Kick-off memo: piece-picking robot arm

Several national postal operators are buying together, by open tender, a robot arm for their garment halls. It lifts bagged garments out of deep trolleys, turns each one to a code reader and drops it into a pocket sorter. People do this today, bent over the trolley, and the jobs are hard to fill. We bid the arm with its suction tool and hose fittings. Controller cabinet, cameras and vacuum source come from others. Volume is 2,000 a year.

Performance
- Reach 1.4 m from the base's turning axis to the wrist centre, with 7 kg at the tool flange.
- Hold a 1.5 kg bag at the suction end in any attitude.
- Go 350 mm down among the bags with nothing wider than 75 mm.
- Turn 160° each way at the base, and turn the bag 80° each way about the tool's axis, hose fitted.
- Joints that carry the reach: at least 150°/s. Wrist joints: at least 350°/s.
- Repeat within 0.1 mm at the flange.
- Weigh no more than 90 kg, tool included.

Interfaces
- Existing pedestals: four M12 bolts on a 190 mm square centred on the turning axis, and two 10 mm pins 70 mm ahead of it, 92 mm to each side.
- Tool flange to ISO 9409-1-31.5-4-M5.
- Vacuum hose 42 mm outside, up to 0.6 bar below room pressure.
- 230 V single phase, 600 W mean draw.

Safety and surroundings
- IP40, in linty halls up to 40 °C.
- The arm holds its pose when power fails. A trapped person can be freed from the base, by a control that is not pressed by accident.
- If control fails at full speed, reach and load, the joints that carry the reach still come to rest without its help.

The operators' own fitters will repair it. Wearing parts must be trade sizes from more than one maker, and we must declare any exception. The tender scores whole-life cost, so this is a middle-priced product.

---

**What the trolley and the tender ask of each joint**

1. *Four load cases.* Masses are estimates.
   - Arm stretched level with 7 kg: 25 kg × 0.25 m + 8 × 0.70 + 8 × 1.12 + 2 × 1.28 + 7 × 1.34 = 33 kg m, or 320 N m at the shoulder. The same sum at the elbow gives 119 N m.
   - Tool level with a bag. I take 2 kg for margin: 2 × 9.81 × 0.636 m = 12.5 N m, plus about 4 N m for the tool itself.
   - Base turning, arm stretched: about 42 kg m².
   - Runaway into an end stop.

**One pedestal, a full circle**

2. *Six joints in series.* A SCARA of 1.4 m reach cannot tilt a bag to the reader. A gantry over the same circle needs 2.8 m rails and its own posts, while the buyer offers one pedestal.

3. *Shoulder 150 mm ahead of the base axis.* Reach is 150 + 575 + 675 = 1,400 mm. Without the offset, a lower arm 150 mm longer adds 25 kg × 0.15 m × 9.81 = 37 N m. That makes 357 N m against a 360 N m drive.

4. *Shoulder, elbow and wrist turn between two cheeks.* The reducer is on the right, a ball bearing on a hollow journal on the left. At the shoulder they stand 209 mm apart, so the base drive's 520 N m peak becomes a pair of forces of at most 2.5 kN. A one-sided joint takes it all as tilt in one roller ring, and leaves no free side for cables.

**Drives meant to repeat within 0.1 mm**

5. *Strain-wave reducers.* One arcminute of play in a planetary gearhead is 0.39 mm at 1.34 m.

| Axis | Needs, N m | Rated / peak | Drive |
|---|---|---|---|
| 1 | 520 peak: 200°/s in 0.28 s | 178 / 520 | 1 kW, belt 30:48, 50:1 |
| 2 | 320 | 360 / 800 | 1.2 kW, direct, 120:1 |
| 3 | 119 | 150 / 430 | 600 W, belt 1:1, 100:1 |
| 4 | about 17 | 21 / 44 | 150 W, belt 30:40, 50:1 |
| 5 | about 17 | 18 / 53 | 100 W, belt 1:1, 80:1 |
| 6 | 3.4: 7 kg, 50 mm off its axis | 7 / 23 | 100 W, direct, 50:1 |

   Motor 2 is 143 mm long and fits in the 187 mm hub. At the elbow, motor and reducer in line need 170 mm where the cheeks leave 157, so motor 3 sits 222 mm lower and drives by belt. Axis 1 stands on its reducer's crossed rollers: 390 N m of tilt against 850 allowed.

6. *A brake on every motor.* The shoulder's holds 3.8 × 120 = 456 N m against 320. To free a trapped person, the connector plate carries six numbered buttons, one for each joint, and a 24 V battery behind them. A single button would let the whole arm drop, and the cabinet's 24 V may be off just then. The shoulder's brake draws about 0.9 A, so the battery's eight CR2 cells of 0.8 Ah hold it open for half an hour.

**Stopping a runaway**

7. *Axis 1: a dog, a slider and two bowed polyurethane buffers.* At 450°/s, which the motor could do, ½ × 42 × 7.85² gives about 1,290 J. I allow 70 cm³ of buffer 385 J. So the drive is limited to 200°/s, where ½ × 42 × 3.49² gives 256 J. Rotor, pulleys and wave generator add 70 J at most, reckoned with all their mass at the rim: 326 J. Two such buffers fill most of the groove in the base, so a dog striking them directly could hardly turn. Instead it passes above them and takes a loose slider along, which gives ±180°.

8. *Axes 2 and 3: a cast lug strikes a block face-on.* At 180°/s the shoulder would bring at most 216 J, or 262 J with its rotors. At its rear stop the weight of arm and load adds 320 N m × 16 mm / 110 mm = 47 J, if the 48 mm block gives by a third. The 47.5 cm³ block takes 261 J at the same 5.5 J/cm³, so this drive is limited to 150°/s: 182 + 47 = 229 J. The elbow brings 90 J. Its rotors, about 0.00025 kg m² at 431 rad/s, add 23 J, and the weight adds 119 N m × 10 mm / 101 mm = 12 J: 125 J against 129, too near on estimated masses. So this drive must be limited to 150°/s too: 54 J. These sums take dead drives. One still pushing adds its peak torque over the stroke: 520 N m × 50 mm / 83 mm = 313 J at the base, 116 J at the shoulder, 43 J at the elbow.

**A slender tool and a thick hose**

9. *Lance.* A drawn tube, 41.3 × 1.6 mm, carries a bellows cup with a 62 mm lip. At only 0.1 bar of vacuum, its 59 mm mouth pulls 27 N, against 15 N for the bag.

10. *Hose outside the arm.* Inside, 42 mm of hose would have to pass a forearm shaft of 45 mm. It slides through three clips, with a free loop beside the elbow, and is tied at the wrist.

11. *Cables inside.* The harness is 20 mm thick in the base, where the tube has a 37 mm bore, and 11 mm in the forearm's 14 mm tube. Motor 6's flat leads cross axis 5 as a clock spring of 1.4 to 2.1 turns.

**Making 2,000 a year**

- *Links, supports, covers, manifold:* A356-T6, sand cast, milled and painted. Walls are mostly 6 to 9 mm on the links and about 4 mm on the covers. The lower arm is 730 mm long and hollow; a core forms that room, which a cutter cannot reach.
- *Bearing seats:* the shoulder's is 0.1 mm tight. At 60 °C the casting outgrows the 150 mm ring by 0.06 mm, so 0.04 mm of grip is left, which the tolerances of ring and bore must not use up.
- *Forearm shaft:* C45, forged and turned. *Wrist journal, tool flange:* C45, turned.
- *Nose ring, motor adapters, tool adapter, cup holder:* aluminium, turned.
- *Plates and brackets:* laser cut, bent where needed. The buttons' numbers are printed on the painted connector plate, above them. Motor 4's plate and milled bracket are aluminium, to lead heat away.
- *Stop dog and its slider:* C45, milled.
- *Buffers:* polyurethane, 55 Shore D, pressed in moulds.
- *Liner, clips, lead spool, wedge and cassette:* injection moulded.
- *Bought:* motors, reducers, HTD belts and pulleys, ball bearings, seals, connectors, buttons, batteries, cup, sensor, vent valve.

**Assembly**

1. Fit pins, buffers and slider in the base. Join reducer 1, dog and swing (the turning column), set them on the base and screw up from below. Add motor 1.
2. Slide drive 2 into the lower arm, screw it to the swing's right cheek, close with the left support.
3. Fit reducer 3, its motor, the elbow housing and the arm support.
4. Fit reducer 4 from the front; bracket, belt and motor through the rear window. Two jack screws tension the belt.
5. Add shaft, extension, nose ring, wrist fork, tilt body, drives 5 and 6, tool flange.
6. Motors 1 to 4 are plugged in as they are fitted. Now plug in motors 5 and 6, clamp the harness, screw on the connector plate with its buttons and battery, close the covers, fit tool and hose.

*Service:* belts 3 and 5 lie under the right covers, belt 4 under a window in the elbow. Every motor's power and resolver leads unplug. The brake battery behind the connector plate is tried once a year, with the arm propped, and gets new cells every five.

**Check against the brief**

| Target | Verdict |
|---|---|
| Reach 1.4 m | Met: 1,400 mm |
| 7 kg at flange | Met at the flange: 320 N m of 360 at the shoulder. With the load's centre 150 mm out and 50 mm off its axis, 330 of 360 there and about 17 of 18 at axis 5 are too near to promise before the parts are weighed |
| 1.5 kg bag, any attitude | Met on torque: 14 N m of 18 at axis 5, or 17 with 2 kg; grip on real bags to be tested |
| 350 mm deep, 75 mm wide | Met: 412 mm, 66 mm |
| Base turn 160° | Met by the arm: 180°; the hose's slack behind the base is to be tested |
| Bag turn 80°, hose on | Met by layout: 90°; the hose's bend at the wrist is to be tested |
| 150 and 350°/s | Met: slowest 150 and 415°/s; axis 6 does 720°/s, with its motor at its 6,000 rpm limit |
| 0.1 mm repeat | To be tested |
| 90 kg | Met by estimate: 81 kg |
| Pedestal, flange, hose, 230 V | Met by size and rating; the tool's tightness at 0.6 bar is to be tested |
| 600 W mean | To be tested |
| IP40 | To be tested; the gap between base and swing is 0.7 mm. The 40 °C hall isn't shown: the closed-in motors' heat has to be worked out |
| Holds its pose | Met while the belts are whole: brakes exceed the static load on every axis (elbow 190 N m against 119, axes 4 and 5 32 and 26 against 17, axis 6 16 against 3.4). Missed if a belt breaks: axes 3 to 5 hold through theirs, and the joint would sink. Reducer 3's input shaft needs a brake of its own, of at least 119 / 100 = 1.2 N m, in the 18 mm between reducer and pulley; its make, its seat and its lead's way past motor 3 have to be worked out, and for belts 4 and 5 a safe changing interval |
| Release at the base | Met by layout, with the cabinet's 24 V on or off: six buttons, each sunk 5 mm in a collar, free one joint each from the base's own battery. The cells' voltage sags under the shoulder brake's 0.9 A; whether they still lift it after five years is to be tested, and a larger pack fitted if not. Stretched level with its load, the arm weighs 320 / 1.34 / 9.81 = 24 kg at the flange, so it must be held up before shoulder or elbow is freed |
| Runaway | Missed at base and shoulder if the drives still push: 639 J of 385 and 345 of 261. A switch ahead of each stop, not in the model yet, must cut their torque without the controller, or the buffers must grow. With dead drives it is 326 and 229 J. The elbow passes once limited to 150°/s: 97 J of 129, pushing. All to be tested by running the loaded arm into each stop |
| Trade-size wearing parts | Missed for the six reducers, housed to order, for motor 6, whose flexing leads are potted in, and for our own buffers, hose clips and cable guides; belts, ball bearings, seals and the brake battery's cells comply; a second maker for the suction cup, the hose's swivel and the measurement board's battery pack is to be confirmed. The bid declares each exception |
| Middle price | Not costed, nor is whole-life cost: prices at 2,000 a year and the lives of reducers and belts are needed before the bid |

Weak spots:
- The speed limits of axes 1 to 3 make picking slower. They belong in the drives themselves, so that they hold when the controller's commands run wild; a drive that lost its limit too could still overrun the stop. That stays open: the cabinet's supplier must be asked for a second, separate watch on speed. Root corners of the cast shoulders may yield locally, and the reducers' rollers come near their static rating; both loads have to be worked out, and the roots thickened if they yield. After a full-speed blow, buffers are renewed and castings and reducers inspected.
- The reducer maker must confirm flanges and ratings before patterns are cut.
- Axis 4 stops steel on aluminium, without a buffer; what that blow does to the grooves is still to be reckoned.
- The hose narrows the working range: axis 3 to +65°, axis 4 to ±120°, axis 5 to −60/+115°, axis 6 to ±90°. Some combined poses still let the arm touch itself, so the cell's paths must avoid them.

**An elbow that can still sink, stops that can still be overrun**

The model that follows has no brake beyond belt 3 yet and no switches ahead of the stops, and it still lets the elbow run at 247°/s. These three, and the changing interval of belts 4 and 5, hold up the arm's release.

design.py (build123d, millimetres) builds the pieces and their assembly, and ends with product, the parts list, where each made piece names the folder of its shop programs. Part 1 of 6:

FILE: design.py
"""Six-axis piece-picking robot arm, 1.4 m reach, 7 kg, with a suction lance and its hose.

Each link has its own frame: x forward, y to the robot's left, z up, with the origin on the axis that carries it.
An outline is a list of circles (u, v, radius) that a taut band runs round, anticlockwise; u and v are the two
coordinates across the axis named. A profile is a list of corners (radius, height[, fillet]) that is revolved.
"""
import math
from collections import namedtuple
from functools import cache
from itertools import groupby, pairwise

from build123d import *


# ---------------------------------------------------------------- axes
SHOULDER = (150, 544)
ARM_LENGTH, ELBOW_RISE, FOREARM, FLANGE_X = 575, 40, 675, 90
ELBOW, FOREARM_AXIS = (0, ARM_LENGTH), (0, ELBOW_RISE)
POSE = (-6, -8, 15, 0, 83, -55)
RANGES = ((-180, 180), (-95, 155), (-210, 69), (-230, 230), (-130, 130), (-400, 400))
WORKING = (*RANGES[:2], (-210, 65), (-120, 120), (-60, 115), (-90, 90))  # with lance and hose: the inlet stays on the side away from the fork
SPEEDS = (200, 150, 247, 500, 415, 720)  # set in the drives; axes 1 and 2 are held to what their stops can take

# ---------------------------------------------------------------- shop sizes
STOCK, DRAFT, LEAD_IN, PLAY, SLIDE = 3, 0.02, 0.5, 0.04, 0.02  # machining stock, draft as a slope, chamfer, play of a pilot and of a floating inner ring
MOULD_DRAFT = 0.01
PITCH = {3: 0.5, 4: 0.7, 5: 0.8, 6: 1, 8: 1.25, 10: 1.5, 12: 1.75, 27: 2}
CLEAR = {3: 3.4, 4: 4.5, 5: 5.5, 6: 6.6, 8: 9, 10: 11, 12: 13.5}
CAP_HEAD = {3: (5.5, 2.5), 4: (7, 3), 5: (8.5, 4), 6: (10, 5), 8: (13, 6), 10: (16, 8), 12: (18, 10)}  # ISO 4762: head, key
FLUSH_HEAD = {3: (6.72, 2)}  # ISO 10642: head, key
WASHER = {4: (4.3, 9, 0.8), 5: (5.3, 10, 1), 8: (8.4, 16, 1.6), 10: (10.5, 20, 2)}  # ISO 7089, 300 HV
SYNC_W = 4  # a pair of notches lines up at the zero of each axis

# ---------------------------------------------------------------- bought drive parts
Motor = namedtuple("Motor", "side flange stator brake resolver pilot pcd m shaft reach leads", defaults=(False,))
BIG_MOTOR = Motor(80, 8, 80, 28, 22, 70, 90, 6, 19, 35)
LONG_MOTOR = BIG_MOTOR._replace(stator=93)
MID_MOTOR = Motor(60, 7, 78, 27, 20, 50, 70, 5, 14, 30)
SMALL_MOTOR = Motor(40, 5, 46, 20, 14, 30, 46, 3, 8, 20)
SLIM_MOTOR, TILT_MOTOR = SMALL_MOTOR._replace(stator=58), SMALL_MOTOR._replace(leads=True)
MOTOR_PILOT_H = 2.5
RESOLVER_PLUG, PLUG_NOSE = (8, 5.5, 12), 3.5  # flat and alike on all six, where the power plugs are round
# Reducers: stock gear sets and crossed rollers of sizes 14 to 40, which their maker houses to the flanges given here; the two of size 17 share one frame
Gear = namedtuple("Gear", "od flange body length pilot pilot_h pcd n m out out_t out_pcd out_n out_m spline shaft hollow tip in_pcd in_m")
# The crossed rollers of axis 1 may carry 850 N m running and some 5000 standing
GEAR_1 = Gear(170, 16, 146, 66, 140, 6, 158, 12, 6, 134, 20, 118, 12, 8, 102, 56, 46, -109, 66, 3)
GEAR_2 = Gear(160, 14, 127, 54, 128, 6, 144, 12, 8, 90, 20, 68, 8, 10, 102, 19, 0, 0, 118, 5)
GEAR_3 = Gear(138, 12, 113, 45, 100, 8, 125, 12, 6, 78, 16, 55, 8, 8, 82, 14, 0, 44, 0, 0)
GEAR_4 = Gear(80, 8, 67, 34, 62, 6, 74, 8, 3, 60, 11, 52, 8, 4, 44, 25, 19, 32, 53, 3)
GEAR_5 = GEAR_4._replace(pilot_h=3, out=40, out_pcd=32, shaft=8, hollow=0, tip=13, in_pcd=0, in_m=0)
GEAR_6 = Gear(75, 7, 62, 13, 58, 16, 68, 8, 3, 55, 10, 48, 8, 3, 36, 8, 0, 0, 49, 3)
Belt = namedtuple("Belt", "pitch length width driver driven")
BELT_1, BELT_3, BELT_4, BELT_5 = Belt(5, 350, 15, 30, 48), Belt(5, 565, 15, 24, 24), Belt(3, 216, 9, 30, 40), Belt(3, 501, 6, 30, 30)
PULLEY_RIM = 1.5  # flange and side play, each side of the belt
BEARING_2, BEARING_3, BEARING_4, BEARING_5 = (120, 150, 16), (80, 100, 10), (45, 68, 12), (45, 58, 7)  # 61824, 61816, 61909, 61809
PRESS = {BEARING_2: 0.1, BEARING_3: 0.065, BEARING_4: 0.045, BEARING_5: 0.04}  # the outer rings go into warmed castings, with retaining compound, and are still tight at 60 C
SEAL_W = {BEARING_2: 12, BEARING_3: 10, BEARING_4: 8}  # DIN 3760
TRACK = {BEARING_2: (110, 30), BEARING_3: (70, 25)}  # bore and length of the hardened rings that seal and bearing run on
SEAL_OVERSIZE, TRACK_PRESS, DOWEL_PRESS, DOWEL_PLAY = 0.3, 0.05, 0.02, 0.1
DOWEL, SMALL_DOWEL = (6, 16), (3, 8)

# ---------------------------------------------------------------- end stops
STOP_MARGIN = 1  # degrees from the end of a range to the first touch
Buffer = namedtuple("Buffer", "length half height")  # along the blow, to each side, and above its seat
BUFFER_2, BUFFER_3 = Buffer(48, 22, 24), Buffer(30, 20, 22)
EAR_R, EAR_H, SEAT_DEPTH = 6, 3, 1.5
# Axes 1 and 4 turn more than once round, so each stops through a slider that is taken along
SLIDER_1_R, SLIDER_1_W, SLIDER_1_HALF, SLIDER_PLAY = 83, 15, 17, 0.5
DOG_HALF, DOG_T, DOG_CORNER, TONGUE_R, KEYWAY_PLAY = 24, 18, 3.5, 94, 0.05
ABUTMENT_Z, ABUTMENT_HALF, BUFFER_PIN = 222, 15, (6, 30)
SLIDER_4_R, SLIDER_4_W, SLIDER_4_HALF, SLIDER_4_T, GROOVE_4_W, GROOVE_4_DEPTH = 41, 6.4, 15, 9.53, 7, 4.6

# ---------------------------------------------------------------- base
FOOT, FOOT_H, FOOT_BOLTS, FOOT_PINS = 220, 20, 190, ((70, -92), (70, 92))
COLUMN_R, BASE_H, BASE_WALL = 100, 235, 8
BOX_X, BOX_HALF, BOX_H, BOX_BEVEL = -157, 80, 198, 22
DECK_UNDER, DECK_TOP, DECK_HOLE = 180, 192, 88
FLOOR_OPENING = [(0, 0, 84), (-110, 40, 14), (-110, -40, 14)]
FLOOR_LAP, FLOOR_SEAT, FLOOR_T = 13, 7, 2.28
PANEL_T, GASKET_T, GASKET_SQUEEZE = 4.76, 1, 0.12
BUTTON_M = 12  # fine thread
GUARD_D, GUARD_BORE, GUARD_SEAT, GUARD_NECK, GUARD_TOP, BUTTON_SUNK = 17, 15, 3, 10, 21, 5
HATCH_X, HATCH_Z, HATCH_HALF, HATCH_LAP = FOOT / 2, 83, (56, 49), (12, 9)
HOOD_AT, SIGNAL_AT, BOND_AT = (0, 100), (48, 122), (57, 145)
BUTTONS_AT = [(y, 162) for y in (50, 30, 10, -10, -30, -50)]  # they free axes 1 to 6, from left to right
SIDE_AT, SIDE_HALF, SIDE_LAP, SIDE_Y = (-132, 106), (21, 62), 11, -83
MARK_X, MARK_Z, MARK_M = -108, 224, 6

# ---------------------------------------------------------------- swing
CHEEK_R, HEEL = 87, (10, 388, 106)
SWING_RIGHT, SWING_LEFT = (-80, -136), (128, 163)  # inner face and cover seam of each cheek
BRIDGE = [(10, 388, 102), (99, 392, 18), (-79, 392, 18)]
ROOF = [(-163, 210, 14), (158, 210, 14), (92, 396, 14), (-69, 396, 14)]  # the bridge's top, and the sloping flats that cut a shield from the neck
NECK_BLEND, CHEEK_BLEND, DRUM_SWELL = 36, 22, 7
NECK_PROFILE = [(100, 233), (135, 548)]
SWING_WALL, JOINT_GAP = 7, 0.7
SWING_WINDOW = [(10, 348, 30), (56, 372, 16), (-36, 372, 16)]
SWING_PADS, PAD_Y, PAD_SIDE = ((-27, 252), (60, 252)), 105, 24
EYE_Z, EYE_X, EYE_SEAT = 378, -89, 22
EYE_BOSS_R = EYE_SEAT / 2 + 5  # the boss inside backs the lifting eye's whole seat
NECK_RIB, NECK_RIB_Y = (-84, -58, 250, 348), -95
LID_AT, LID_D, LID_HOLE, LID_T, LID_SEAT = (-8, 20), 120, 84, 2.28, 406.5
BUFFER_2_R, LUG_2_HALF = 110, 19
BACKING_ROOTS = ((104, 464, 14), (88, 408, 14))  # where the buffers' shoulder runs into the reducer cup and into the bridge

# ---------------------------------------------------------------- lower arm
HUB_R, HUB_RIGHT, HUB_LEFT = 85, -68, 119
WAIST = [(20, -79, 70, -65, 86, 14), (58, -76, 66, -66, 66, 14), (96, -72, 63, -67, 53, 14), (134, -69, 62, -68, 48, 14), (172, -67, 62, -69, 46, 14), (210, -66, 62, -70, 46, 13),
         (248, -65, 63, -71, 46, 11), (286, -64, 63, -76, 46, 8), (324, -63, 63, -93, 46, 8), (362, -63, 63, -108, 46, 8), (400, -64.2, 64.2, -110, 46, 8)]  # z, rear, front, right, left, corner
LUG_2_Z, BACK_PAD = (89, 123), (-71, -25, 260)  # from and to; x, y and z
RECESS_Y, RECESS_Z, RECESS_WALL = -54, 134, 10  # the right flank is set back on both sides of the lug, where the buffers pass and bulge
FOLDED = 76  # the throat is scooped for the forearm to this angle, just past the buffer's stroke
THROAT = [(-80, -24), (-64, -6), (-60, -2.2), (-55, -1.1), (0, 0), (80, -1.6)]  # x and inset of the fork's throat, whose rear rim is eased
ARM_WALL, FORK_R, FORK_FOOT_R, HUMP_R = 7, 70, 62, 50
ARM_RIGHT, ARM_LEFT = (-95, -140), (62, 105)  # inner face and cover seam of each cheek
SUPPORT_Y, SUPPORT_FOOT = 43, (279, 380)
ARM_WINDOW = (0, 336, 27)
BUFFER_3_R, LUG_3_HALF, LUG_3_R = 101, 15, 116
BACKING_LIP = 6  # of the shoulder, round the buffers' heels
SHORT_LIP = 2.5  # between the front buffer and the elbow the lip is milled back, and ends blunt

# ---------------------------------------------------------------- elbow housing and extension
HOUSING = [(-95, 53, -66, 95, 38), (-50, 55, -72, 97, 40), (-5, 56, -75, 98, 44), (40, 56, -68, 98, 48), (78, 57, -52, 98, 53), (112, 57, -20, 98, 56)]  # x, half width, under, top, corner
HOUSING_REAR, HOUSING_FRONT, HOUSING_WALL, HOUSING_LEFT = -92, 119, 6, 60
SKIRT_R, SKIRT_Y, COLLAR_R = 78, -92, 60
CAP_DEPTH, CAP_ARCH, CAP_APEX, CAP_TAPER, CAP_EDGE, CAP_WALL = 27, 205, 7, 5, 2.5, 4.5
STOP_3_ANGLE = 80
GEAR_4_X, BULKHEAD_X = 103, 91
EXTENSION_R, EXTENSION_BORE, EXTENSION_END, FLARE_R, FRONT_FLANGE_T = 42, 72, 360, 55, 5
REAR_FLANGE_R, REAR_FLANGE_T = 57, 12
FLARE_SKIN = [(COLLAR_R, 0.7), (COLLAR_R - 0.4, 29, 12), (46.5, 37, 7), (45, 47)]  # from the housing's front
NOSE_RING = 12
SHAFT_BORE, SHAFT_WAIST, SHAFT_FLANGE = 20, 34, 8

# ---------------------------------------------------------------- wrist
WRIST = [(0, 0, 48), (-204, 0, 58), (-268, 40, 14), (-268, -40, 14), (-204, 0, 58)]
WRIST_LEFT, WRIST_RIGHT = 57, -68  # cover seams; the right cheek holds the reducer
WRIST_WALL, FORK_GAP, FORK_BOSS, CROTCH_X = 6, 44, 34, -98
SHAFT_END_X, SHAFT_SEAT_X, WRIST_PCD, ACCESS_D = -284, -272, 33, 48
PIVOT_SEAT, GEAR_5_SEAT, MOTOR_5_Y = 46, -56, -57
TILT_HALF, TILT_R, BARREL_R, BARREL_X = 32, 46, 41, 49
JOURNAL_PILOT, JOURNAL_FLANGE, JOURNAL_BORE, JOURNAL_PCD = 50, (68, 4), 37, 59
FLANGE_D, FLANGE_RECESS, FLANGE_PCD, FLANGE_PIN, FLANGE_DISC = 40, (20, 6), 31.5, 5, (58, 7)  # ISO 9409-1-31.5-4-M5

# ---------------------------------------------------------------- tool, heights from the flange face
ADAPTER_D, ADAPTER_END, ADAPTER_FOOT = 55, 50, 12
COUPLING_D, COUPLING_END = 70, 92
MANIFOLD_R, MANIFOLD_END, MANIFOLD_REACH, INLET_X = 37.5, 131, 94, 66
SOCKET_D, SOCKET_END = 47, 160
TUBE_D, TUBE_WALL, TUBE_ENDS = 41.275, 1.6, (128, 420)  # 1 5/8 inch drawn tube
HOLDER_D, HOLDER_START, HOLDER_END, CUP_START = 46, 405, 447, 453
CUP_THREAD, CUP_BORE = (27, 2, 14), 21  # size, pitch and length
BELLOWS_D, BELLOWS_ROOT, FOLDS, FOLD, CUP_RING, LIP_D, TOOL_LENGTH = 66, 48, 4, 15, (46, 20), 62, 546
HOSE_D, AIR_BORE, RIB_D, RIB_PITCH = 42, 30, 5, 12  # a spiral hose, over its rib


# ================================================================ features
def level(axis, at):
    return {"X": Plane.YZ.offset(at), "Y": Plane.XZ.offset(-at), "Z": Plane.XY.offset(at)}[axis[-1]]


def spot(axis, at, point=(0, 0)):
    return level(axis, at).from_local_coords(tuple(point[:2]))


def sign(way):
    return -1 if way[0] == "-" else 1


def heading(way):
    return Vector(*(sign(way) * (way[-1] == axis) for axis in "XYZ"))


def seat(way, at, point=(0, 0), x=None):
    """The place of a part whose own z points along way."""
    return Plane(spot(way, at, point), x_dir=x or ((0, 1, 0) if way[-1] == "X" else (1, 0, 0)), z_dir=heading(way)).location


def ring(pcd, count, centre=(0, 0), start=0.5):
    turns = [math.tau * (k + start) / count for k in range(count)]
    return [(centre[0] + pcd / 2 * math.cos(t), centre[1] + pcd / 2 * math.sin(t)) for t in turns]


def leaning(centre, radius, angle):
    """The point at an angle from upright, positive forward."""
    return centre[0] + radius * math.sin(math.radians(angle)), centre[1] + radius * math.cos(math.radians(angle))


def pairs(*points):
    return [(u, side * v) for u, v in points for side in ((1, -1) if v else (1,))]


def laid(points, origin, angle):
    """Points or circles moved to an origin, with their u along a leaning angle."""
    du, dv = leaning((0, 0), 1, angle)
    return [(origin[0] + u * du - v * dv, origin[1] + u * dv + v * du, *r) for u, v, *r in points]


def wedge(centre, inner, outer, start, end, r, inset=0):
    """The outline between two radial flanks."""
    return [*laid([(outer - r, -r - inset, r), (inner + r, -r - inset, r)], centre, start), *laid([(inner + r, r + inset, r), (outer - r, r + inset, r)], centre, end)]


def oblong(u0, u1, v0, v1, r):
    return [(u1 - r, v0 + r, r), (u1 - r, v1 - r, r), (u0 + r, v1 - r, r), (u0 + r, v0 + r, r)]


def disc(d, centre=(0, 0)):
    return [(*centre[:2], d / 2)]


def arcs(circles, inset=0):
    """Start, middle and end of the band's arc on each circle."""
    leave = [math.atan2(b[1] - a[1], b[0] - a[0]) - math.acos((a[2] - b[2]) / math.dist(a[:2], b[:2])) for a, b in zip(circles, circles[1:] + circles[:1])]
    spans = [(leave[k - 1], (leave[k] - leave[k - 1]) % math.tau) for k in range(len(circles))]
    return [[(u + (r - inset) * math.cos(t + f * span), v + (r - inset) * math.sin(t + f * span)) for f in (0, 0.5, 1)] for (u, v, r), (t, span) in zip(circles, spans)]


def outline(circles, inset=0):
    with BuildSketch() as sketch:
        if len(circles) == 1:
            with Locations(circles[0][:2]):
                Circle(circles[0][2] - inset)
        else:
            bends = arcs(circles, inset)
            with BuildLine():
                for bend, following in zip(bends, bends[1:] + bends[:1]):
                    ThreePointArc(*bend)
                    Line(bend[2], following[0])
            make_face()
    return sketch.sketch


def polygon(corners):
    with BuildSketch() as sketch:
        with BuildLine():
            Polyline(*[c[:2] for c in corners], close=True)
        make_face()
        for corner in corners:
            if len(corner) > 2:
                fillet(sketch.vertices().sort_by_distance((*corner[:2], 0))[0], corner[2])
    return sketch.sketch


def sector(inner, outer, half, corner=0):
    with BuildSketch() as sketch:
        Circle(outer)
        Circle(inner, mode=Mode.SUBTRACT)
        add(polygon([(0, 0), *(leaning((0, 0), 2 * outer, 90 + side * half) for side in (1, -1))]), mode=Mode.INTERSECT)
        if corner:
            fillet(sketch.vertices().filter_by(lambda vertex: abs(vertex.Y) > corner), corner)
    return sketch.sketch


def arc_slot(radius, width, middle, half):
    with BuildSketch() as sketch:
        with BuildLine(mode=Mode.PRIVATE) as line:
            CenterArc((0, 0), radius, 90 - middle - half, 2 * half)
        SlotArc(line.edge(), width)
    return sketch.sketch


def pad(axis, shape, start, end, inset=0, mode=Mode.ADD):
    sketch = shape if isinstance(shape, Sketch) else outline(shape, inset)
    extrude(level(axis, start) * sketch, end - start, dir=heading(axis[-1]), mode=mode)


def drafted(axis, circles, levels, mode=Mode.ADD):
    """An outline carried through (height, inset) levels."""
    loft([level(axis, at) * outline(circles, inset) for at, inset in levels], ruled=True, mode=mode)


def parted(start, parting, end, inset=0, draft=DRAFT):
    """Levels with draft both ways from a parting."""
    return [(at, inset + draft * abs(at - parting)) for at in dict.fromkeys((start, parting, end))]


def moulded(axis, circles, root, tip, inset=0, mode=Mode.ADD, draft=MOULD_DRAFT):
    """A wall, boss or core pin that narrows from its root."""
    drafted(axis, circles, parted(root, root, tip, inset, draft), mode)


def turned(axis, profile, centre=(0, 0), mode=Mode.ADD):
    place = Plane(seat(axis[-1], 0, centre))
    section = Plane(place.origin, x_dir=place.x_dir, z_dir=-place.y_dir)
    revolve(section * polygon(profile), Axis(place.origin, place.z_dir), mode=mode)


def solid_of(profile, cone=0):
    """Closes a profile on its axis; cone pushes both ends apart there, as draft."""
    return [(0, profile[0][1] - cone), *profile, (0, profile[-1][1] + cone)]


def sleeve(bore, d, start, end):
    return [(bore / 2, start), (d / 2, start), (d / 2, end), (bore / 2, end)]


def rim(part, axis, at):
    return part.edges().filter_by_position(getattr(Axis, axis), at - 0.01, at + 0.01)


# Machined features. way is the side that the tool comes from; top and floor are coordinates along that axis.
class Pocket(namedtuple("Pocket", "way top floor circles name")):
    def solids(self):
        with BuildPart() as cut:
            pad(self.way, self.circles, self.floor, self.top)
        return [cut.part]


class Skim(Pocket):
    """A face with nothing beside it that stands higher."""

    def solids(self):
        with BuildPart() as cut:
            pad(self.way, self.circles, self.floor, self.top, inset=-4)
        return [cut.part]


class Groove(namedtuple("Groove", "way top floor radius width middle half name centre", defaults=((0, 0),))):
    """A slot along an arc, half degrees each way from the leaning angle middle."""

    def solids(self):
        with BuildPart() as cut:
            pad(self.way, arc_slot(self.radius, self.width, self.middle, self.half), self.floor, self.top)
        return [cut.part]


class Keyway(namedtuple("Keyway", "way top floor inner outer half corner name centre", defaults=((0, 0),))):
    """A pocket with radial flanks, half degrees each way from +x."""

    def solids(self):
        with BuildPart() as cut:
            pad(self.way, sector(self.inner, self.outer, self.half, self.corner), self.floor, self.top)
        return [cut.part]


class Bore(namedtuple("Bore", "way top floor d centre cored name fit", defaults=(False,))):
    def solids(self):
        r, lead = self.d / 2, sign(self.way) * LEAD_IN
        mouth = [(r, self.top - lead), (r + LEAD_IN, self.top)] if self.fit else [(r, self.top)]
        with BuildPart() as cut:
            turned(self.way, solid_of([(r, self.floor), *mouth]), self.centre)
        return [cut.part]


class Journal(namedtuple("Journal", "way top floor d centre outer name")):
    def solids(self):
        r, lead = self.d / 2, sign(self.way) * LEAD_IN
        with BuildPart() as cut:
            turned(self.way, [(r, self.floor), (self.outer / 2, self.floor), (self.outer / 2, self.top), (r - LEAD_IN, self.top), (r, self.top - lead)], self.centre)
        return [cut.part]


class Backface(namedtuple("Backface", "way top floor d centre outer name")):
    """The far side of a flange, from d outward; the disc cutter lies between top and floor."""

    def solids(self):
        with BuildPart() as cut:
            turned(self.way, sleeve(self.d, self.outer, *sorted((self.top, self.floor))), self.centre)
        return [cut.part]


class Holes(namedtuple("Holes", "way top floor d points kind name")):
    """kind: drill, tap, ream, or flat for a counterbore."""

    @property
    def drill(self):
        return {"tap": round(self.d - PITCH.get(self.d, 0) + 0.01, 1), "ream": round(self.d - 0.2, 1)}.get(self.kind, self.d)

    @property
    def drilled(self):
        return abs(self.top - self.floor) + {"tap": 2 * PITCH.get(self.d, 0), "ream": 1}.get(self.kind, 0)

    def solids(self):
        depth, r = abs(self.top - self.floor), self.drill / 2
        pilot = [(r, -self.drilled), (r, -depth)] if self.drill != self.d else []
        with BuildPart() as cut:
            turned("Z", [(0, -self.drilled - 0.6 * r * (self.kind != "flat")), *pilot, (self.d / 2, -depth), (self.d / 2, 0), (0, 0)])
        return [seat(self.way, self.top, point) * cut.part for point in self.points]


class Fix(namedtuple("Fix", "way seat face m length points")):
    """A set of cap screws: the heads bear at seat, and the thread begins at face."""

    def clear(self, name, floor=None):
        return Holes(self.way, self.seat, (self.face if floor is None else floor) - sign(self.way) * 0.5, CLEAR[self.m], self.points, "drill", name)

    def clear_from_behind(self, name):
        return Holes("+-"[self.way[0] == "+"] + self.way[1], self.face, self.seat + sign(self.way) * 0.5, CLEAR[self.m], self.points, "drill", name)

    def sunk(self, name, top):
        return Holes(self.way, top, self.seat, CAP_HEAD[self.m][0] + 1, self.points, "flat", name)

    def tapped(self, name, floor=None):
        tip = self.seat - sign(self.way) * (self.length + 2 * PITCH[self.m])
        return Holes(self.way, self.face, tip if floor is None else floor - sign(self.way) * 2.5 * PITCH[self.m], self.m, self.points, "tap", name)

    def places(self):
        return [seat(self.way, self.seat, point) for point in self.points]

    def on_washers(self):
        return self._replace(seat=self.seat + sign(self.way) * WASHER[self.m][2])


class Flush(Fix):
    """A set of countersunk screws: the tops of the heads lie at seat."""


class Stop(namedtuple("Stop", "centre radius lug half limits floor buffer")):
    """Two buffers, which a lug's radial flanks strike face-on; their heels lie against one cast shoulder, each screwed down by an ear in a notch."""

    def top(self):
        return self.floor + self.buffer.height

    def angles(self):
        return [self.lug + end + side * (self.half + STOP_MARGIN) for end, side in zip(self.limits, (-1, 1))]

    def faces(self):
        return [(leaning(self.centre, self.radius, angle), angle + 90 * side) for angle, side in zip(self.angles(), (-1, 1))]

    def fix(self):
        return Fix("+Y", self.floor + EAR_H, self.floor, 4, 12, [laid([(self.buffer.length - EAR_R, 0)], *face)[0] for face in self.faces()])

    def cuts(self):
        circles = oblong(-6, self.buffer.length, -self.buffer.half - 1, self.buffer.half + 1, 5.2)
        return [*[Pocket("+Y", self.top() + 1, self.floor, laid(circles, *face), "buffer seat") for face in self.faces()], self.fix().tapped("buffer threads")]

    def places(self):
        return [seat("+Y", self.floor, origin, spot("Y", 0, leaning((0, 0), 1, angle))) for origin, angle in self.faces()]


def sync_notch(way, top, floor, centre, radius, angle, length=5):
    return Pocket(way, top, floor, laid([(radius + SYNC_W / 2 + out, 0, SYNC_W / 2) for out in (0, length)], centre, angle), "zero notch")


def out_dowel(gear):
    return DOWEL if gear.out_m > 6 else SMALL_DOWEL


def dowel_in_link(gear):
    """A belt-driven reducer comes closed, and no anvil reaches behind its output: its dowel is pressed into the link."""
    return gear not in (GEAR_2, GEAR_6)


def clocking(gear, way, top, floor, centre=(0, 0), angle=90):
    """The hole for the dowel in a reducer's output"""
    return Holes(way, top, floor, out_dowel(gear)[0] + (-DOWEL_PRESS if dowel_in_link(gear) else DOWEL_PLAY), [leaning(centre, gear.out_pcd / 2, angle)], "ream", "dowel hole")


def machine(cuts):
    add([solid for cut in cuts for solid in cut.solids()], mode=Mode.SUBTRACT)


def pitch_r(belt, teeth):
    return belt.pitch * teeth / math.tau


def centres(belt):
    """The distance between the pulleys that the belt's length gives."""
    straight = belt.length - belt.pitch * (belt.driver + belt.driven) / 2
    return (straight + math.sqrt(straight ** 2 - 8 * pitch_r(belt, belt.driven - belt.driver) ** 2)) / 4


# ================================================================ covers: the seam is z = 0, x runs from the joint along the link
Cover = namedtuple("Cover", "circles height skirt bevel wall notch fix pads")
HEEL_SPAN = math.dist(SHOULDER, HEEL[:2])
HEEL_WAY = Vector(HEEL[0] - SHOULDER[0], 0, HEEL[1] - SHOULDER[1]).normalized()
MOTOR_1_AT, MOTOR_3_AT = (-centres(BELT_1), 0), (0, ARM_LENGTH - centres(BELT_3))
MOTOR_4_AT, MOTOR_5_AT = (0, ELBOW_RISE - centres(BELT_4)), (-centres(BELT_5), 0)
SWING_COVER = Cover([(0, 0, CHEEK_R - 1), (HEEL_SPAN, 0, HEEL[2] - 1)], 27, 12, 18, 4, 15,
                    Fix("+Z", 8, 0, 4, 16, pairs((-79, 0), (0, 79), (112, 89), (222, 97), (307, 0))), [])
ARM_COVER = Cover([(0, 0, FORK_R - 0.5), (centres(BELT_3), 0, FORK_FOOT_R - 0.5)], 20, 8, 13, 4, 13,
                  Fix("+Z", 5, 0, 4, 12, pairs((-63, 0), (0, 63), (97, 59), (196, 56), (277, 0))), pairs((242, 20)))
WRIST_COVER = Cover([(u, v, r - 1.2) for u, v, r in WRIST], 16, 8, 7, 4, 8,
                    Fix("+Z", 6, 0, 3, 12, pairs((-12, 43), (-86, 46), (-162, 50), (-272, 44))), pairs((-124, 32)))
PAD_M, PAD_THREAD, PAD_DEPTH = 5, 9, 14  # blind threads for the user's fittings
FORK = [(*ELBOW, FORK_R), (*MOTOR_3_AT, FORK_FOOT_R)]
CHEEK = [(*SHOULDER, CHEEK_R), HEEL]
SWING_COVER_PLACES = [seat("+Y", SWING_LEFT[1], SHOULDER, HEEL_WAY), seat("-Y", SWING_RIGHT[1], SHOULDER, HEEL_WAY)]
ARM_COVER_PLACES = [seat("+Y", ARM_LEFT[1], ELBOW, (0, 0, -1)), seat("-Y", ARM_RIGHT[1], ELBOW, (0, 0, -1))]
WRIST_COVER_PLACES = [seat("+Y", WRIST_LEFT), seat("-Y", WRIST_RIGHT)]


def cover_fixes(cover, places):
    """The left and the right cover's screws, in the frame of their link."""
    return [Fix(way, place.position.Y + sign(way) * cover.fix.seat, place.position.Y, cover.fix.m, cover.fix.length,
                [tuple((place * Pos(*point)).position)[::2] for point in cover.fix.points]) for way, place in zip(("+Y", "-Y"), places)]


SWING_COVER_FIX, ARM_COVER_FIX = cover_fixes(SWING_COVER, SWING_COVER_PLACES), cover_fixes(ARM_COVER, ARM_COVER_PLACES)
WRIST_COVER_FIX = cover_fixes(WRIST_COVER, WRIST_COVER_PLACES)


def notches(circles, fix, top, width):
    """A slot from each screw head out through the nearest edge."""
    edge, slots = outline(circles).wire(), []
    for point in fix.points:
        out = (edge.closest_points(Vertex(*point, 0))[0] - Vector(*point)).normalized() * width
        slots.append(Pocket(fix.way, top, fix.seat, [(*point, width / 2), (point[0] + out.X, point[1] + out.Y, width / 2)], "screw notch"))
    return slots


def cover_body(cover):
    with BuildPart() as body:
        drafted("Z", cover.circles, [(-2, 0), (cover.skirt, 0.4), (cover.height, cover.bevel)])
        fillet(rim(body, "Z", cover.height) + rim(body, "Z", cover.skirt), 4)
        if cover is WRIST_COVER:  # the crown ends round, above the two rear corners
            u, v, r = WRIST[1]
            with BuildPart(mode=Mode.SUBTRACT):
                turned("Z", [(r - 8, cover.height + 1), (r + 8, cover.height - 6, 8), (2 * r, cover.height - 7), (2 * r, cover.height + 1)], (u, v))
                pad("Z", oblong(u - 3 * r, u, -3 * r, 3 * r, 1), 0, 2 * cover.height, mode=Mode.INTERSECT)
    return body.part


def cover_room(cover):
    with BuildPart() as room:
        drafted("Z", cover.circles[:2], [(-STOCK, cover.wall), (cover.skirt - 2, cover.wall + 0.6), (cover.height - cover.wall, cover.bevel + 2.5)])
        for point in cover.fix.points:
            drafted("Z", disc(cover.notch + 2 * cover.wall, point), [(-STOCK - 1, 1), (cover.height, 0)], Mode.SUBTRACT)
        for point in cover.pads:
            drafted("Z", disc(3 * PAD_M, point), [(cover.height - PAD_DEPTH, 1), (cover.height, 0)], Mode.SUBTRACT)
    return room.part


def cover_cuts(cover):
    pads = [Holes("+Z", cover.height, cover.height - PAD_THREAD, PAD_M, cover.pads, "tap", "fitting threads")] if cover.pads else []
    seats = [Holes("+Z", cover.height + 1, cover.height - 1.5, 12, cover.pads, "flat", "fitting seats")] if cover.pads else []
    return [Skim("-Z", -STOCK, 0, cover.circles, "seam"), cover.fix.clear_from_behind("screw holes"), *notches(cover.circles, cover.fix, cover.height + 1, cover.notch), *seats, *pads]


def make_swing_cover():
    with BuildPart() as cover:
        add(cover_body(SWING_COVER))
        add(cover_room(SWING_COVER), mode=Mode.SUBTRACT)
        machine(cover_cuts(SWING_COVER))
    return cover.part


def make_arm_cover():
    with BuildPart() as cover:
        add(cover_body(ARM_COVER))
        add(cover_room(ARM_COVER), mode=Mode.SUBTRACT)
        machine(cover_cuts(ARM_COVER))
    return cover.part


def make_wrist_cover():
    with BuildPart() as cover:
        add(cover_body(WRIST_COVER))
        add(cover_room(WRIST_COVER), mode=Mode.SUBTRACT)
        machine(cover_cuts(WRIST_COVER))
    return cover.part


def gate_flat(top, floor, u, edge):
    """Where the gate is milled off"""
    return Pocket("-Y", top, floor, oblong(u - 28, u + 28, edge - 16, edge, 7), "gate")


def tray(circles, floor, mouth, wall, fix):
    """The hollow of a cheek, with a boss at each cover screw."""
    lean = 2 * DRAFT * abs(mouth - floor)
    with BuildPart() as hollow:
        drafted("Y", circles, [(floor, wall + lean), (mouth, wall)])
        fillet(rim(hollow, "Y", floor), 3)
        for point in fix.points:
            drafted("Y", disc(3 * fix.m + 1, point), [(floor - sign(fix.way), -lean), (mouth + sign(fix.way), 0)], Mode.SUBTRACT)
    return hollow.part


# ================================================================ base
Post = namedtuple("Post", "m flats length stud depth")
BOARD_POST, POST_1, CLIP_POST = Post(3, 5.5, 8, 4, 6), Post(6, 10, 35, 10, 14), Post(5, 8, 40, 7, 11)  # hexagon spacers
PLATE_1_T, PLATE_1_TOP = 6.35, DECK_UNDER - POST_1.length
PANEL_X = BOX_X - GASKET_T * (1 - GASKET_SQUEEZE) - PANEL_T
PANEL = [(72, 28, 8), (72, 172, 8), (54, 190, 8), (-54, 190, 8), (-72, 172, 8), (-72, 28, 8), (-56, 12, 8), (56, 12, 8)]
PANEL_WINDOW = oblong(-63, 63, 28, 178, 22)
FOOT_FIX = Fix("+Z", FOOT_H, 0, 12, 40, pairs((FOOT_BOLTS / 2, FOOT_BOLTS / 2), (-FOOT_BOLTS / 2, FOOT_BOLTS / 2)))
PANEL_FIX = Fix("-X", PANEL_X, BOX_X, 4, 12, [(y, z) for z, y in pairs((14, 0), (30, 68), (100, 72), (164, 68), (186, 50), (188, 0))])
FLOOR_FIX = Fix("-Z", FLOOR_SEAT - FLOOR_T, FLOOR_SEAT, 4, 10, pairs((78, 46), (-20, 88), (-130, 30)))
HATCH_WINDOW = oblong(-HATCH_HALF[0], HATCH_HALF[0], HATCH_Z - HATCH_HALF[1], HATCH_Z + HATCH_HALF[1], 6)
HATCH = [(y + math.copysign(HATCH_LAP[0], y), z + math.copysign(HATCH_LAP[1], z - HATCH_Z), r) for y, z, r in HATCH_WINDOW]
HATCH_FIX = Fix("+X", HATCH_X + PANEL_T, HATCH_X, 4, 12, [(y, HATCH_Z + z) for z, y in pairs((48, 62), (-48, 62))])
LUG_T = 0.8
BASE_EARTH_FIX = Fix("-Z", DECK_UNDER - LUG_T, DECK_UNDER, 6, 10, [(8, -75)])
MARK_FIX = Fix("-X", MARK_X, MARK_X, MARK_M, 6, [(0, MARK_Z - 17)])  # shuts the thread that holds the calibration tool
OUT_1_FIX = Fix("-Z", DECK_UNDER, DECK_TOP, GEAR_1.out_m, 25, ring(GEAR_1.out_pcd, GEAR_1.out_n))  # 18 kN each, 130 MPa under the washer
PLATE_1_FIX = Fix("-Z", PLATE_1_TOP - PLATE_1_T, PLATE_1_TOP, 6, 16, pairs((30, 69), (-53, 54)))
SIDE_COVER, SIDE_WINDOW = (oblong(SIDE_AT[0] - u, SIDE_AT[0] + u, SIDE_AT[1] - v, SIDE_AT[1] + v, 6) for u, v in (SIDE_HALF, [half - SIDE_LAP for half in SIDE_HALF]))
SIDE_FIX = Fix("-Y", SIDE_Y - PANEL_T, SIDE_Y, 4, 12, [(SIDE_AT[0] + x, SIDE_AT[1] + z) for z, x in pairs((56, 15.5), (0, 15.5), (-56, 15.5))])
SLIDER_1_TRAVEL = RANGES[0][1] - 180 + STOP_MARGIN + DOG_HALF + SLIDER_1_HALF
BUFFER_1_TIP = 180 - SLIDER_1_TRAVEL - SLIDER_1_HALF - math.degrees(math.asin(SLIDER_1_W / 2 / SLIDER_1_R))  # from the front
BUFFER_1_PINS = [leaning((0, 0), SLIDER_1_R, 90 + side * ABUTMENT_HALF) for side in (-1, 1)]


@cache
def base_body():
    with BuildPart() as body:
        drafted("Z", oblong(-FOOT / 2, FOOT / 2, -FOOT / 2, FOOT / 2, 14), parted(-STOCK, -STOCK, FOOT_H + 2))
        turned("Z", solid_of([(COLUMN_R + 9, 10), (COLUMN_R + 8, FOOT_H + 3), (COLUMN_R + 4, 30, 8), (COLUMN_R, BASE_H + STOCK)]))
        loft([level("Z", z) * outline(oblong(BOX_X - rear, -30, -half, half, 3)) for z, rear, half in
              ((-STOCK, 5.6, BOX_HALF + 2), (BOX_H - BOX_BEVEL, 2.4, BOX_HALF - 1.5), (BOX_H, 2, BOX_HALF - BOX_BEVEL))], ruled=True)
        drafted("Z", oblong(40, HATCH_X + 5.6, -74, 74, 3), parted(-STOCK, -STOCK, HATCH_Z + 60))  # seat of the hatch
        drafted("Z", oblong(BOX_X - 4.5, SIDE_AT[0] + SIDE_HALF[0] + 3, SIDE_Y - 5, -60, 3), [(-STOCK, -0.6), (SIDE_AT[1] + SIDE_HALF[1] + 1, 2.6)])  # seat of the side cover
        drafted("Z", oblong(BOX_X - 4.5, BOX_X + 9, 60, BOX_HALF + 4, 3), [(-STOCK, -0.8), (BOX_H - BOX_BEVEL - 2, 2.6)])  # rim behind the connector plate
        drafted("Z", oblong(MARK_X - 2, -90, -12, 12, 3), parted(BOX_H - 5, BOX_H - 5, BASE_H + STOCK))  # calibration seat
    return body.part


@cache
def base_room():
    with BuildPart() as room:
        pad("X", oblong(-58, 58, 150, BOX_H - BASE_WALL, 16), BOX_X + 12, -60)
        pad("Z", disc(2 * COLUMN_R), 140, BOX_H, mode=Mode.SUBTRACT)
        turned("Z", solid_of([(COLUMN_R - BASE_WALL + 3, 22, 6), (COLUMN_R - BASE_WALL, DECK_UNDER - STOCK, 6), (DECK_HOLE / 2, DECK_UNDER - STOCK), (DECK_HOLE / 2, DECK_TOP + 5),
                              (COLUMN_R - BASE_WALL - 1, DECK_TOP + 5, 4), (COLUMN_R - BASE_WALL, BASE_H + 6)]))
        pad("X", oblong(-70, 70, 22, 176, 14), BOX_X + 12, -40)
        pad("X", PANEL_WINDOW, BOX_X - 10, -104)
        pad("X", HATCH_WINDOW, 40, HATCH_X + 10)
        pad("Y", SIDE_WINDOW, SIDE_Y - 10, -50)
        pad("Z", FLOOR_OPENING, -6, 30)
        pad("Z", oblong(GEAR_1.body / 2 - 3, COLUMN_R, *sorted(y for _, y in BUFFER_1_PINS), 2), DECK_TOP, ABUTMENT_Z + 2, mode=Mode.SUBTRACT)  # backs both buffers
    return room.part


BASE_CUTS = [
    Skim("-Z", -STOCK - 1, 0, oblong(BOX_X - 8, FOOT / 2, -FOOT / 2, FOOT / 2, 14), "mounting face"),
    Pocket("-Z", 0, FLOOR_SEAT, [(u, v, r + FLOOR_LAP) for u, v, r in FLOOR_OPENING], "floor plate recess"),
    Holes("-Z", DECK_UNDER - STOCK - 1, DECK_UNDER, WASHER[OUT_1_FIX.m][1] + 2, OUT_1_FIX.points, "flat", "washer seats"),
    Holes("-Z", DECK_UNDER - STOCK - 1, DECK_UNDER, 16, PLATE_1_FIX.points + BASE_EARTH_FIX.points, "flat", "seats under the deck"),
    FLOOR_FIX.tapped("floor plate threads"), FOOT_FIX._replace(seat=FOOT_H + 2).clear_from_behind("anchor holes"), Holes("-Z", 0, 12, 10, FOOT_PINS, "ream", "locating holes"),
    Skim("+Z", BASE_H + STOCK + 1, BASE_H, [(0, 0, COLUMN_R), (MARK_X + 10, 0, 14)], "top rim"),
    Bore("+Z", BASE_H, ABUTMENT_Z, 2 * (SLIDER_1_R + SLIDER_PLAY) + SLIDER_1_W, (0, 0), GEAR_1.body, "well"), sync_notch("+Z", BASE_H, BASE_H - 1.5, (0, 0), COLUMN_R, -90, 8),
    Bore("+Z", ABUTMENT_Z, DECK_TOP + 3, GEAR_1.body + 6, (0, 0), DECK_HOLE, "deck"), Bore("+Z", DECK_TOP + 3, DECK_TOP, GEAR_1.out, (0, 0), DECK_HOLE, "reducer pilot", True),
    Groove("+Z", ABUTMENT_Z, DECK_TOP, SLIDER_1_R, SLIDER_1_W + 2 * SLIDER_PLAY, -90, 180 - ABUTMENT_HALF, "way of slider and buffers"),
    Holes("+Z", DECK_TOP, DECK_TOP - 9, BUFFER_PIN[0] - DOWEL_PRESS, BUFFER_1_PINS, "ream", "buffer pin holes"),
    Holes("+Z", DECK_TOP + 6, DECK_TOP, 12, PLATE_1_FIX.points + BASE_EARTH_FIX.points, "flat", "spot faces"), clocking(GEAR_1, "+Z", DECK_TOP, DECK_TOP - 9),
    Holes("+Z", DECK_TOP, DECK_UNDER - 2.5, PLATE_1_FIX.m, PLATE_1_FIX.points + BASE_EARTH_FIX.points, "tap", "spacer and earth threads"), OUT_1_FIX.clear_from_behind("reducer screw holes"),
    Skim("-X", BOX_X - 6, BOX_X, oblong(SIDE_Y - 4, BOX_HALF + 2, 0, BOX_H, 3), "connector face"), PANEL_FIX.tapped("connector plate threads"),
    Holes("-X", MARK_X - 3, MARK_X, 18, [(0, MARK_Z)], "flat", "calibration seat"), Holes("-X", MARK_X, MARK_X + 9, MARK_M, [(0, MARK_Z)], "tap", "calibration thread"),
    MARK_FIX.sunk("calibration screw seat", MARK_X - 3), MARK_FIX.tapped("calibration screw thread"),
    Pocket("-X", BOX_X, SIDE_AT[0] + SIDE_HALF[0] + 4, oblong(SIDE_Y - 21, SIDE_Y, SIDE_AT[1] - SIDE_HALF[1] - 11, SIDE_AT[1] + SIDE_HALF[1] + 11, 10), "side cover seat"), SIDE_FIX.tapped("side cover threads"),
    Skim("+X", HATCH_X + 6, HATCH_X, oblong(-74, 74, 0, HATCH_Z + 60, 3), "hatch face"), HATCH_FIX.tapped("hatch threads"),
    Holes("+Z", FOOT_H + 3, FOOT_H, 26, FOOT_FIX.points, "flat", "bolt seats")]  # for washers ISO 7089 M12


def make_base():
    with BuildPart() as base:
        add(base_body())
        add(base_room(), mode=Mode.SUBTRACT)
        machine(BASE_CUTS)
    return base.part


# ================================================================ swing and its support
GEAR_1_Z, OUT_2_Y = DECK_TOP + GEAR_1.length, HUB_RIGHT - GEAR_2.length
SWING_FLOOR, BRIDGE_TOP = SWING_LEFT[0] + 9, BRIDGE[1][1] + BRIDGE[1][2]
BUNDLES = {2: 20, 3: 16, 4: 13, 5: 11}  # the harness's diameter, by the first motor that it still serves
CLAMP_W, CLAMP_WALL, CLAMP_TAB, CLAMP_REACH = 12, 2.5, 1.6, 9  # rubber-lined clamps DIN 3016-1
CASE_1_RING = ring(GEAR_1.pcd, GEAR_1.n, start=-0.5)
CASE_1_FIX = Fix("-Z", GEAR_1_Z - GEAR_1.flange, GEAR_1_Z, GEAR_1.m, 30, CASE_1_RING[2:])
DOG_Z = CASE_1_FIX.seat - DOG_T

DOG_FIX = Fix("-Z", DOG_Z + GEAR_1.m + 0.5, GEAR_1_Z, GEAR_1.m, 40, CASE_1_RING[:2])
OUT_2_FIX = Fix("-Y", OUT_2_Y - 12, OUT_2_Y, GEAR_2.out_m, 30, ring(GEAR_2.out_pcd, GEAR_2.out_n, SHOULDER))
SWING_SUPPORT_FIX = Fix("+Y", SWING_FLOOR, SWING_LEFT[0], 8, 25, [(-70, 392), (90, 392), (-48, 332), (68, 332), (10, 304)])
SWING_DOWELS = [(-68, 360), (88, 360)]
SWING_CLAMP_AT = spot("Y", 0, SHOULDER) + HEEL_WAY * 130 + HEEL_WAY.cross(heading("Y")) * (BUNDLES[2] / 2 + CLAMP_REACH)
SWING_CLAMP_FIX = Fix("+Y", SWING_FLOOR + 8 + CLAMP_TAB, SWING_FLOOR + 8, 5, 10, [tuple(SWING_CLAMP_AT)[::2]])
SWING_EARTH_FIX = Fix("+Y", SWING_FLOOR + 10 + LUG_T, SWING_FLOOR + 10, 6, 10, [(78, 520)])
STOP_2 = Stop(SHOULDER, BUFFER_2_R, 0, LUG_2_HALF, RANGES[1], SWING_RIGHT[0] - SEAT_DEPTH, BUFFER_2)
BUFFER_2_FIX = STOP_2.fix()
BRACKET_T = 4.76
SWING_PAD_FIX = Fix("-Y", -PAD_Y - BRACKET_T, -PAD_Y, 6, 12, SWING_PADS)
LID_FIX = Flush("+Z", LID_SEAT + LID_T, LID_SEAT, 3, 10, ring(LID_D - 16, 4, LID_AT, 0))


def bridge():
    """The neck flows into a drum that lies across it; one roof runs over both."""
    drum, long = BRIDGE[0][2], 170
    with BuildPart() as body:
        turned("Z", [(0, NECK_PROFILE[0][1] - 3), *NECK_PROFILE, (0, NECK_PROFILE[-1][1])])
        for side, swell in ((1, DRUM_SWELL), (-1, 0)):
            lean = swell / SWING_LEFT[0]
            with Locations(Plane((HEEL[0] - swell, 0, HEEL[1]), x_dir=(0, 0, 1), z_dir=(lean, side, 0))):
                Cone(drum + swell, drum + swell - long * (DRAFT + lean), long, align=(Align.CENTER, Align.CENTER, Align.MIN))
        fillet(body.edges().filter_by(GeomType.BSPLINE), NECK_BLEND)
        drafted("Y", ROOF, parted(SWING_RIGHT[1] + 10, 0, SWING_LEFT[0] + STOCK), Mode.INTERSECT)
    return body.part


def cheek_blend():
    """The roof sweeps up into the right cheek."""
    turns = [math.radians(angle) for angle in (0, 20, 40, 60, 80, 100)]
    with BuildPart() as blend:
        loft([level("Y", SWING_RIGHT[0] - 1 + CHEEK_BLEND * (1 - math.cos(t))) * outline(ROOF, 2.2 - CHEEK_BLEND * (1 - math.sin(t))) for t in turns])
        turned("Y", solid_of([(HEEL[2] - 1, SWING_RIGHT[0] - 2), (BRIDGE[0][2] - 1, SWING_RIGHT[0] + 5, 8), (BRIDGE[0][2] - 4, SWING_RIGHT[0] + CHEEK_BLEND)]), HEEL, Mode.INTERSECT)
    return blend.part


@cache
def swing_body():
    inner, seam = SWING_RIGHT
    with BuildPart() as body:
        drafted("Y", CHEEK, parted(seam - STOCK, inner, inner))
        fillet(rim(body, "Y", inner), 4)
        drafted("Y", disc(2 * HUB_R + 2, SHOULDER), [(inner - 6, 0), (HUB_RIGHT + 1, 0.4)])
        front, *_, rear = wedge(SHOULDER, HUB_R, BUFFER_2_R + BUFFER_2.half, *STOP_2.angles()[::-1], 4, BUFFER_2.length - 2)
        drafted("Y", [front, BACKING_ROOTS[0], rear, BACKING_ROOTS[1]], parted(inner - 2, inner - 2, STOP_2.top()))  # backs the buffers
        add(cheek_blend())
        add(bridge())
        drafted("Y", oblong(*NECK_RIB, 4), [(-45, -1.1), (NECK_RIB_Y, 0)])
        for x, z in SWING_PADS:
            drafted("Y", oblong(x - PAD_SIDE / 2, x + PAD_SIDE / 2, z - PAD_SIDE / 2, z + PAD_SIDE / 2, 3), parted(-PAD_Y - 2, 0, PAD_Y + 2, -2))
    return body.part


@cache
def swing_room():
    inner, seam = SWING_RIGHT
    with BuildPart() as room:
        add(tray(CHEEK, inner - 9, seam - 6, SWING_WALL + 1, SWING_COVER_FIX[1]))
        turned("Y", solid_of([(72, seam - 7), (74, inner - 20), (CHEEK_R, inner - 20), (CHEEK_R, inner)]), SHOULDER, Mode.SUBTRACT)  # reducer cup
        for point in BUFFER_2_FIX.points:
            pad("Y", [(*point, 9), (*SHOULDER, 9)], inner - 26, inner, mode=Mode.SUBTRACT)  # ribs
        for point in SWING_COVER_FIX[1].points[:3]:
            pad("Y", [(*point, 9), (*SHOULDER, 9)], seam - 8, inner, mode=Mode.SUBTRACT)  # webs from the cup to the cover's bosses
        with BuildPart():
            pad("Y", BRIDGE[:1], inner + 2, SWING_LEFT[0] - 12, inset=SWING_WALL + 2)
            pad("Y", ROOF, inner, SWING_LEFT[0], inset=SWING_WALL + 2, mode=Mode.INTERSECT)
        pad("Y", SWING_WINDOW, inner - 20, SWING_LEFT[0] + 6)
        turned("Z", solid_of([(83, BASE_H - 8), (83, GEAR_1_Z - STOCK), (67, GEAR_1_Z - STOCK), (67, GEAR_1_Z + 22), (74, GEAR_1_Z + 30), (74, 340)]))
        with BuildPart(mode=Mode.ADD):
            turned("Z", solid_of([(97, GEAR_1_Z + 22, 6), (102, 338, 6), (82, 385)]))
            pad("Z", oblong(-120, 120, inner + 2, 120, 5), GEAR_1_Z, 400, mode=Mode.INTERSECT)
        for point in SWING_SUPPORT_FIX.points + SWING_DOWELS:
            wall = Vector(*HEEL[:2]) + (Vector(*point) - Vector(*HEEL[:2])).normalized() * 100
            pad("Y", [(*point, 10), (wall.X, wall.Y, 11)], SWING_LEFT[0] - 28, SWING_LEFT[0] - 5, mode=Mode.SUBTRACT)
        pad("Z", disc(LID_D + 6, LID_AT), LID_SEAT - 10, BRIDGE_TOP, mode=Mode.SUBTRACT)  # seat of the lid
        pad("Z", disc(LID_HOLE, LID_AT), LID_SEAT - 20, BRIDGE_TOP + 4)
        pad("X", [(0, EYE_Z, EYE_BOSS_R), (0, EYE_Z + 20, EYE_BOSS_R)], EYE_X - 10, EYE_X + 22, mode=Mode.SUBTRACT)
    return room.part


SWING_CUTS = [
    Skim("-Z", BASE_H - 4, BASE_H + JOINT_GAP, disc(2 * COLUMN_R), "lower rim"),
    Bore("-Z", BASE_H + JOINT_GAP, GEAR_1_Z, GEAR_1.od + 2, (0, 0), 134, "reducer seat"), Bore("-Z", GEAR_1_Z, GEAR_1_Z + 8, GEAR_1.pilot, (0, 0), 134, "reducer pilot", True),
    Keyway("-Z", BASE_H + JOINT_GAP, GEAR_1_Z, GEAR_1.od / 2 - 3, TONGUE_R + KEYWAY_PLAY, DOG_HALF + math.degrees(KEYWAY_PLAY / TONGUE_R), DOG_CORNER + KEYWAY_PLAY, "keyway of the stop dog"),
    CASE_1_FIX._replace(points=CASE_1_RING).tapped("reducer threads"), sync_notch("-Z", BASE_H + JOINT_GAP, BASE_H + 8, (0, 0), COLUMN_R - 0.5, -90),
    Skim("+Y", SWING_LEFT[0] + 4, SWING_LEFT[0], BRIDGE, "support face"), SWING_SUPPORT_FIX.tapped("support threads"),
    Holes("+Y", SWING_LEFT[0], SWING_LEFT[0] - 10, DOWEL[0] - DOWEL_PRESS, SWING_DOWELS, "ream", "dowel holes"),
    Bore("+Y", STOP_2.top() + 1, HUB_RIGHT - 2, 2 * CHEEK_R + 2, SHOULDER, 150, "shoulder rim"),
    Bore("+Y", HUB_RIGHT - 2, HUB_RIGHT - 24, GEAR_2.od + 3, SHOULDER, 120, "room for the reducer flange"),
    Bore("+Y", HUB_RIGHT - 24, OUT_2_Y + 3, GEAR_2.body + 3, SHOULDER, 36, "room for the reducer"), Bore("+Y", OUT_2_Y + 3, OUT_2_Y, GEAR_2.out, SHOULDER, 36, "output pilot", True),
    *STOP_2.cuts(),
    *[Bore(way, sign(way) * (PAD_Y + 3), sign(way) * PAD_Y, 34, point, 0, "fitting pad") for way in ("+Y", "-Y") for point in SWING_PADS],
    Holes("+Y", PAD_Y, PAD_Y - 10, SWING_PAD_FIX.m, SWING_PADS, "tap", "fitting threads"), SWING_PAD_FIX.tapped("fitting threads"),
    Skim("-Y", SWING_RIGHT[1] - 4, SWING_RIGHT[1], CHEEK, "cover seam"), Bore("-Y", SWING_RIGHT[1], OUT_2_FIX.seat, 90, SHOULDER, 36, "screw seat"),
    OUT_2_FIX.clear("output screw holes"), clocking(GEAR_2, "-Y", OUT_2_FIX.seat, OUT_2_Y + 1, SHOULDER), SWING_COVER_FIX[1].tapped("cover threads"),
    Bore("+Z", BRIDGE_TOP + 1, LID_SEAT, LID_D + 0.6, LID_AT, LID_HOLE, "lid recess"), LID_FIX.tapped("lid threads", LID_SEAT - 10),
    Holes("-X", EYE_X - 13, EYE_X, EYE_SEAT, [(0, EYE_Z)], "flat", "eye seat"), Holes("-X", EYE_X, EYE_X + 14, 8, [(0, EYE_Z)], "tap", "lifting eye thread")]


@cache
def swing_cup():
    """The cast hollow that the shoulder reducer sits in."""
    with BuildPart() as cup:
        turned("Y", solid_of([(20, SWING_RIGHT[1] - 4), (20, OUT_2_Y + 5), (61, OUT_2_Y + 5), (62, HUB_RIGHT - 21), (78, HUB_RIGHT - 21), (79, HUB_RIGHT + 4)]), SHOULDER)
    return cup.part


def make_swing():
    with BuildPart() as swing:
        add(swing_body())
        add([swing_room(), swing_cup()], mode=Mode.SUBTRACT)
        machine(SWING_CUTS)
    return swing.part


BEARING_2_Y = HUB_LEFT - SEAL_W[BEARING_2] - BEARING_2[2]
LINER_D, LINER_FLANGE, LINER_Y = 100, 110, SWING_FLOOR - 1.5
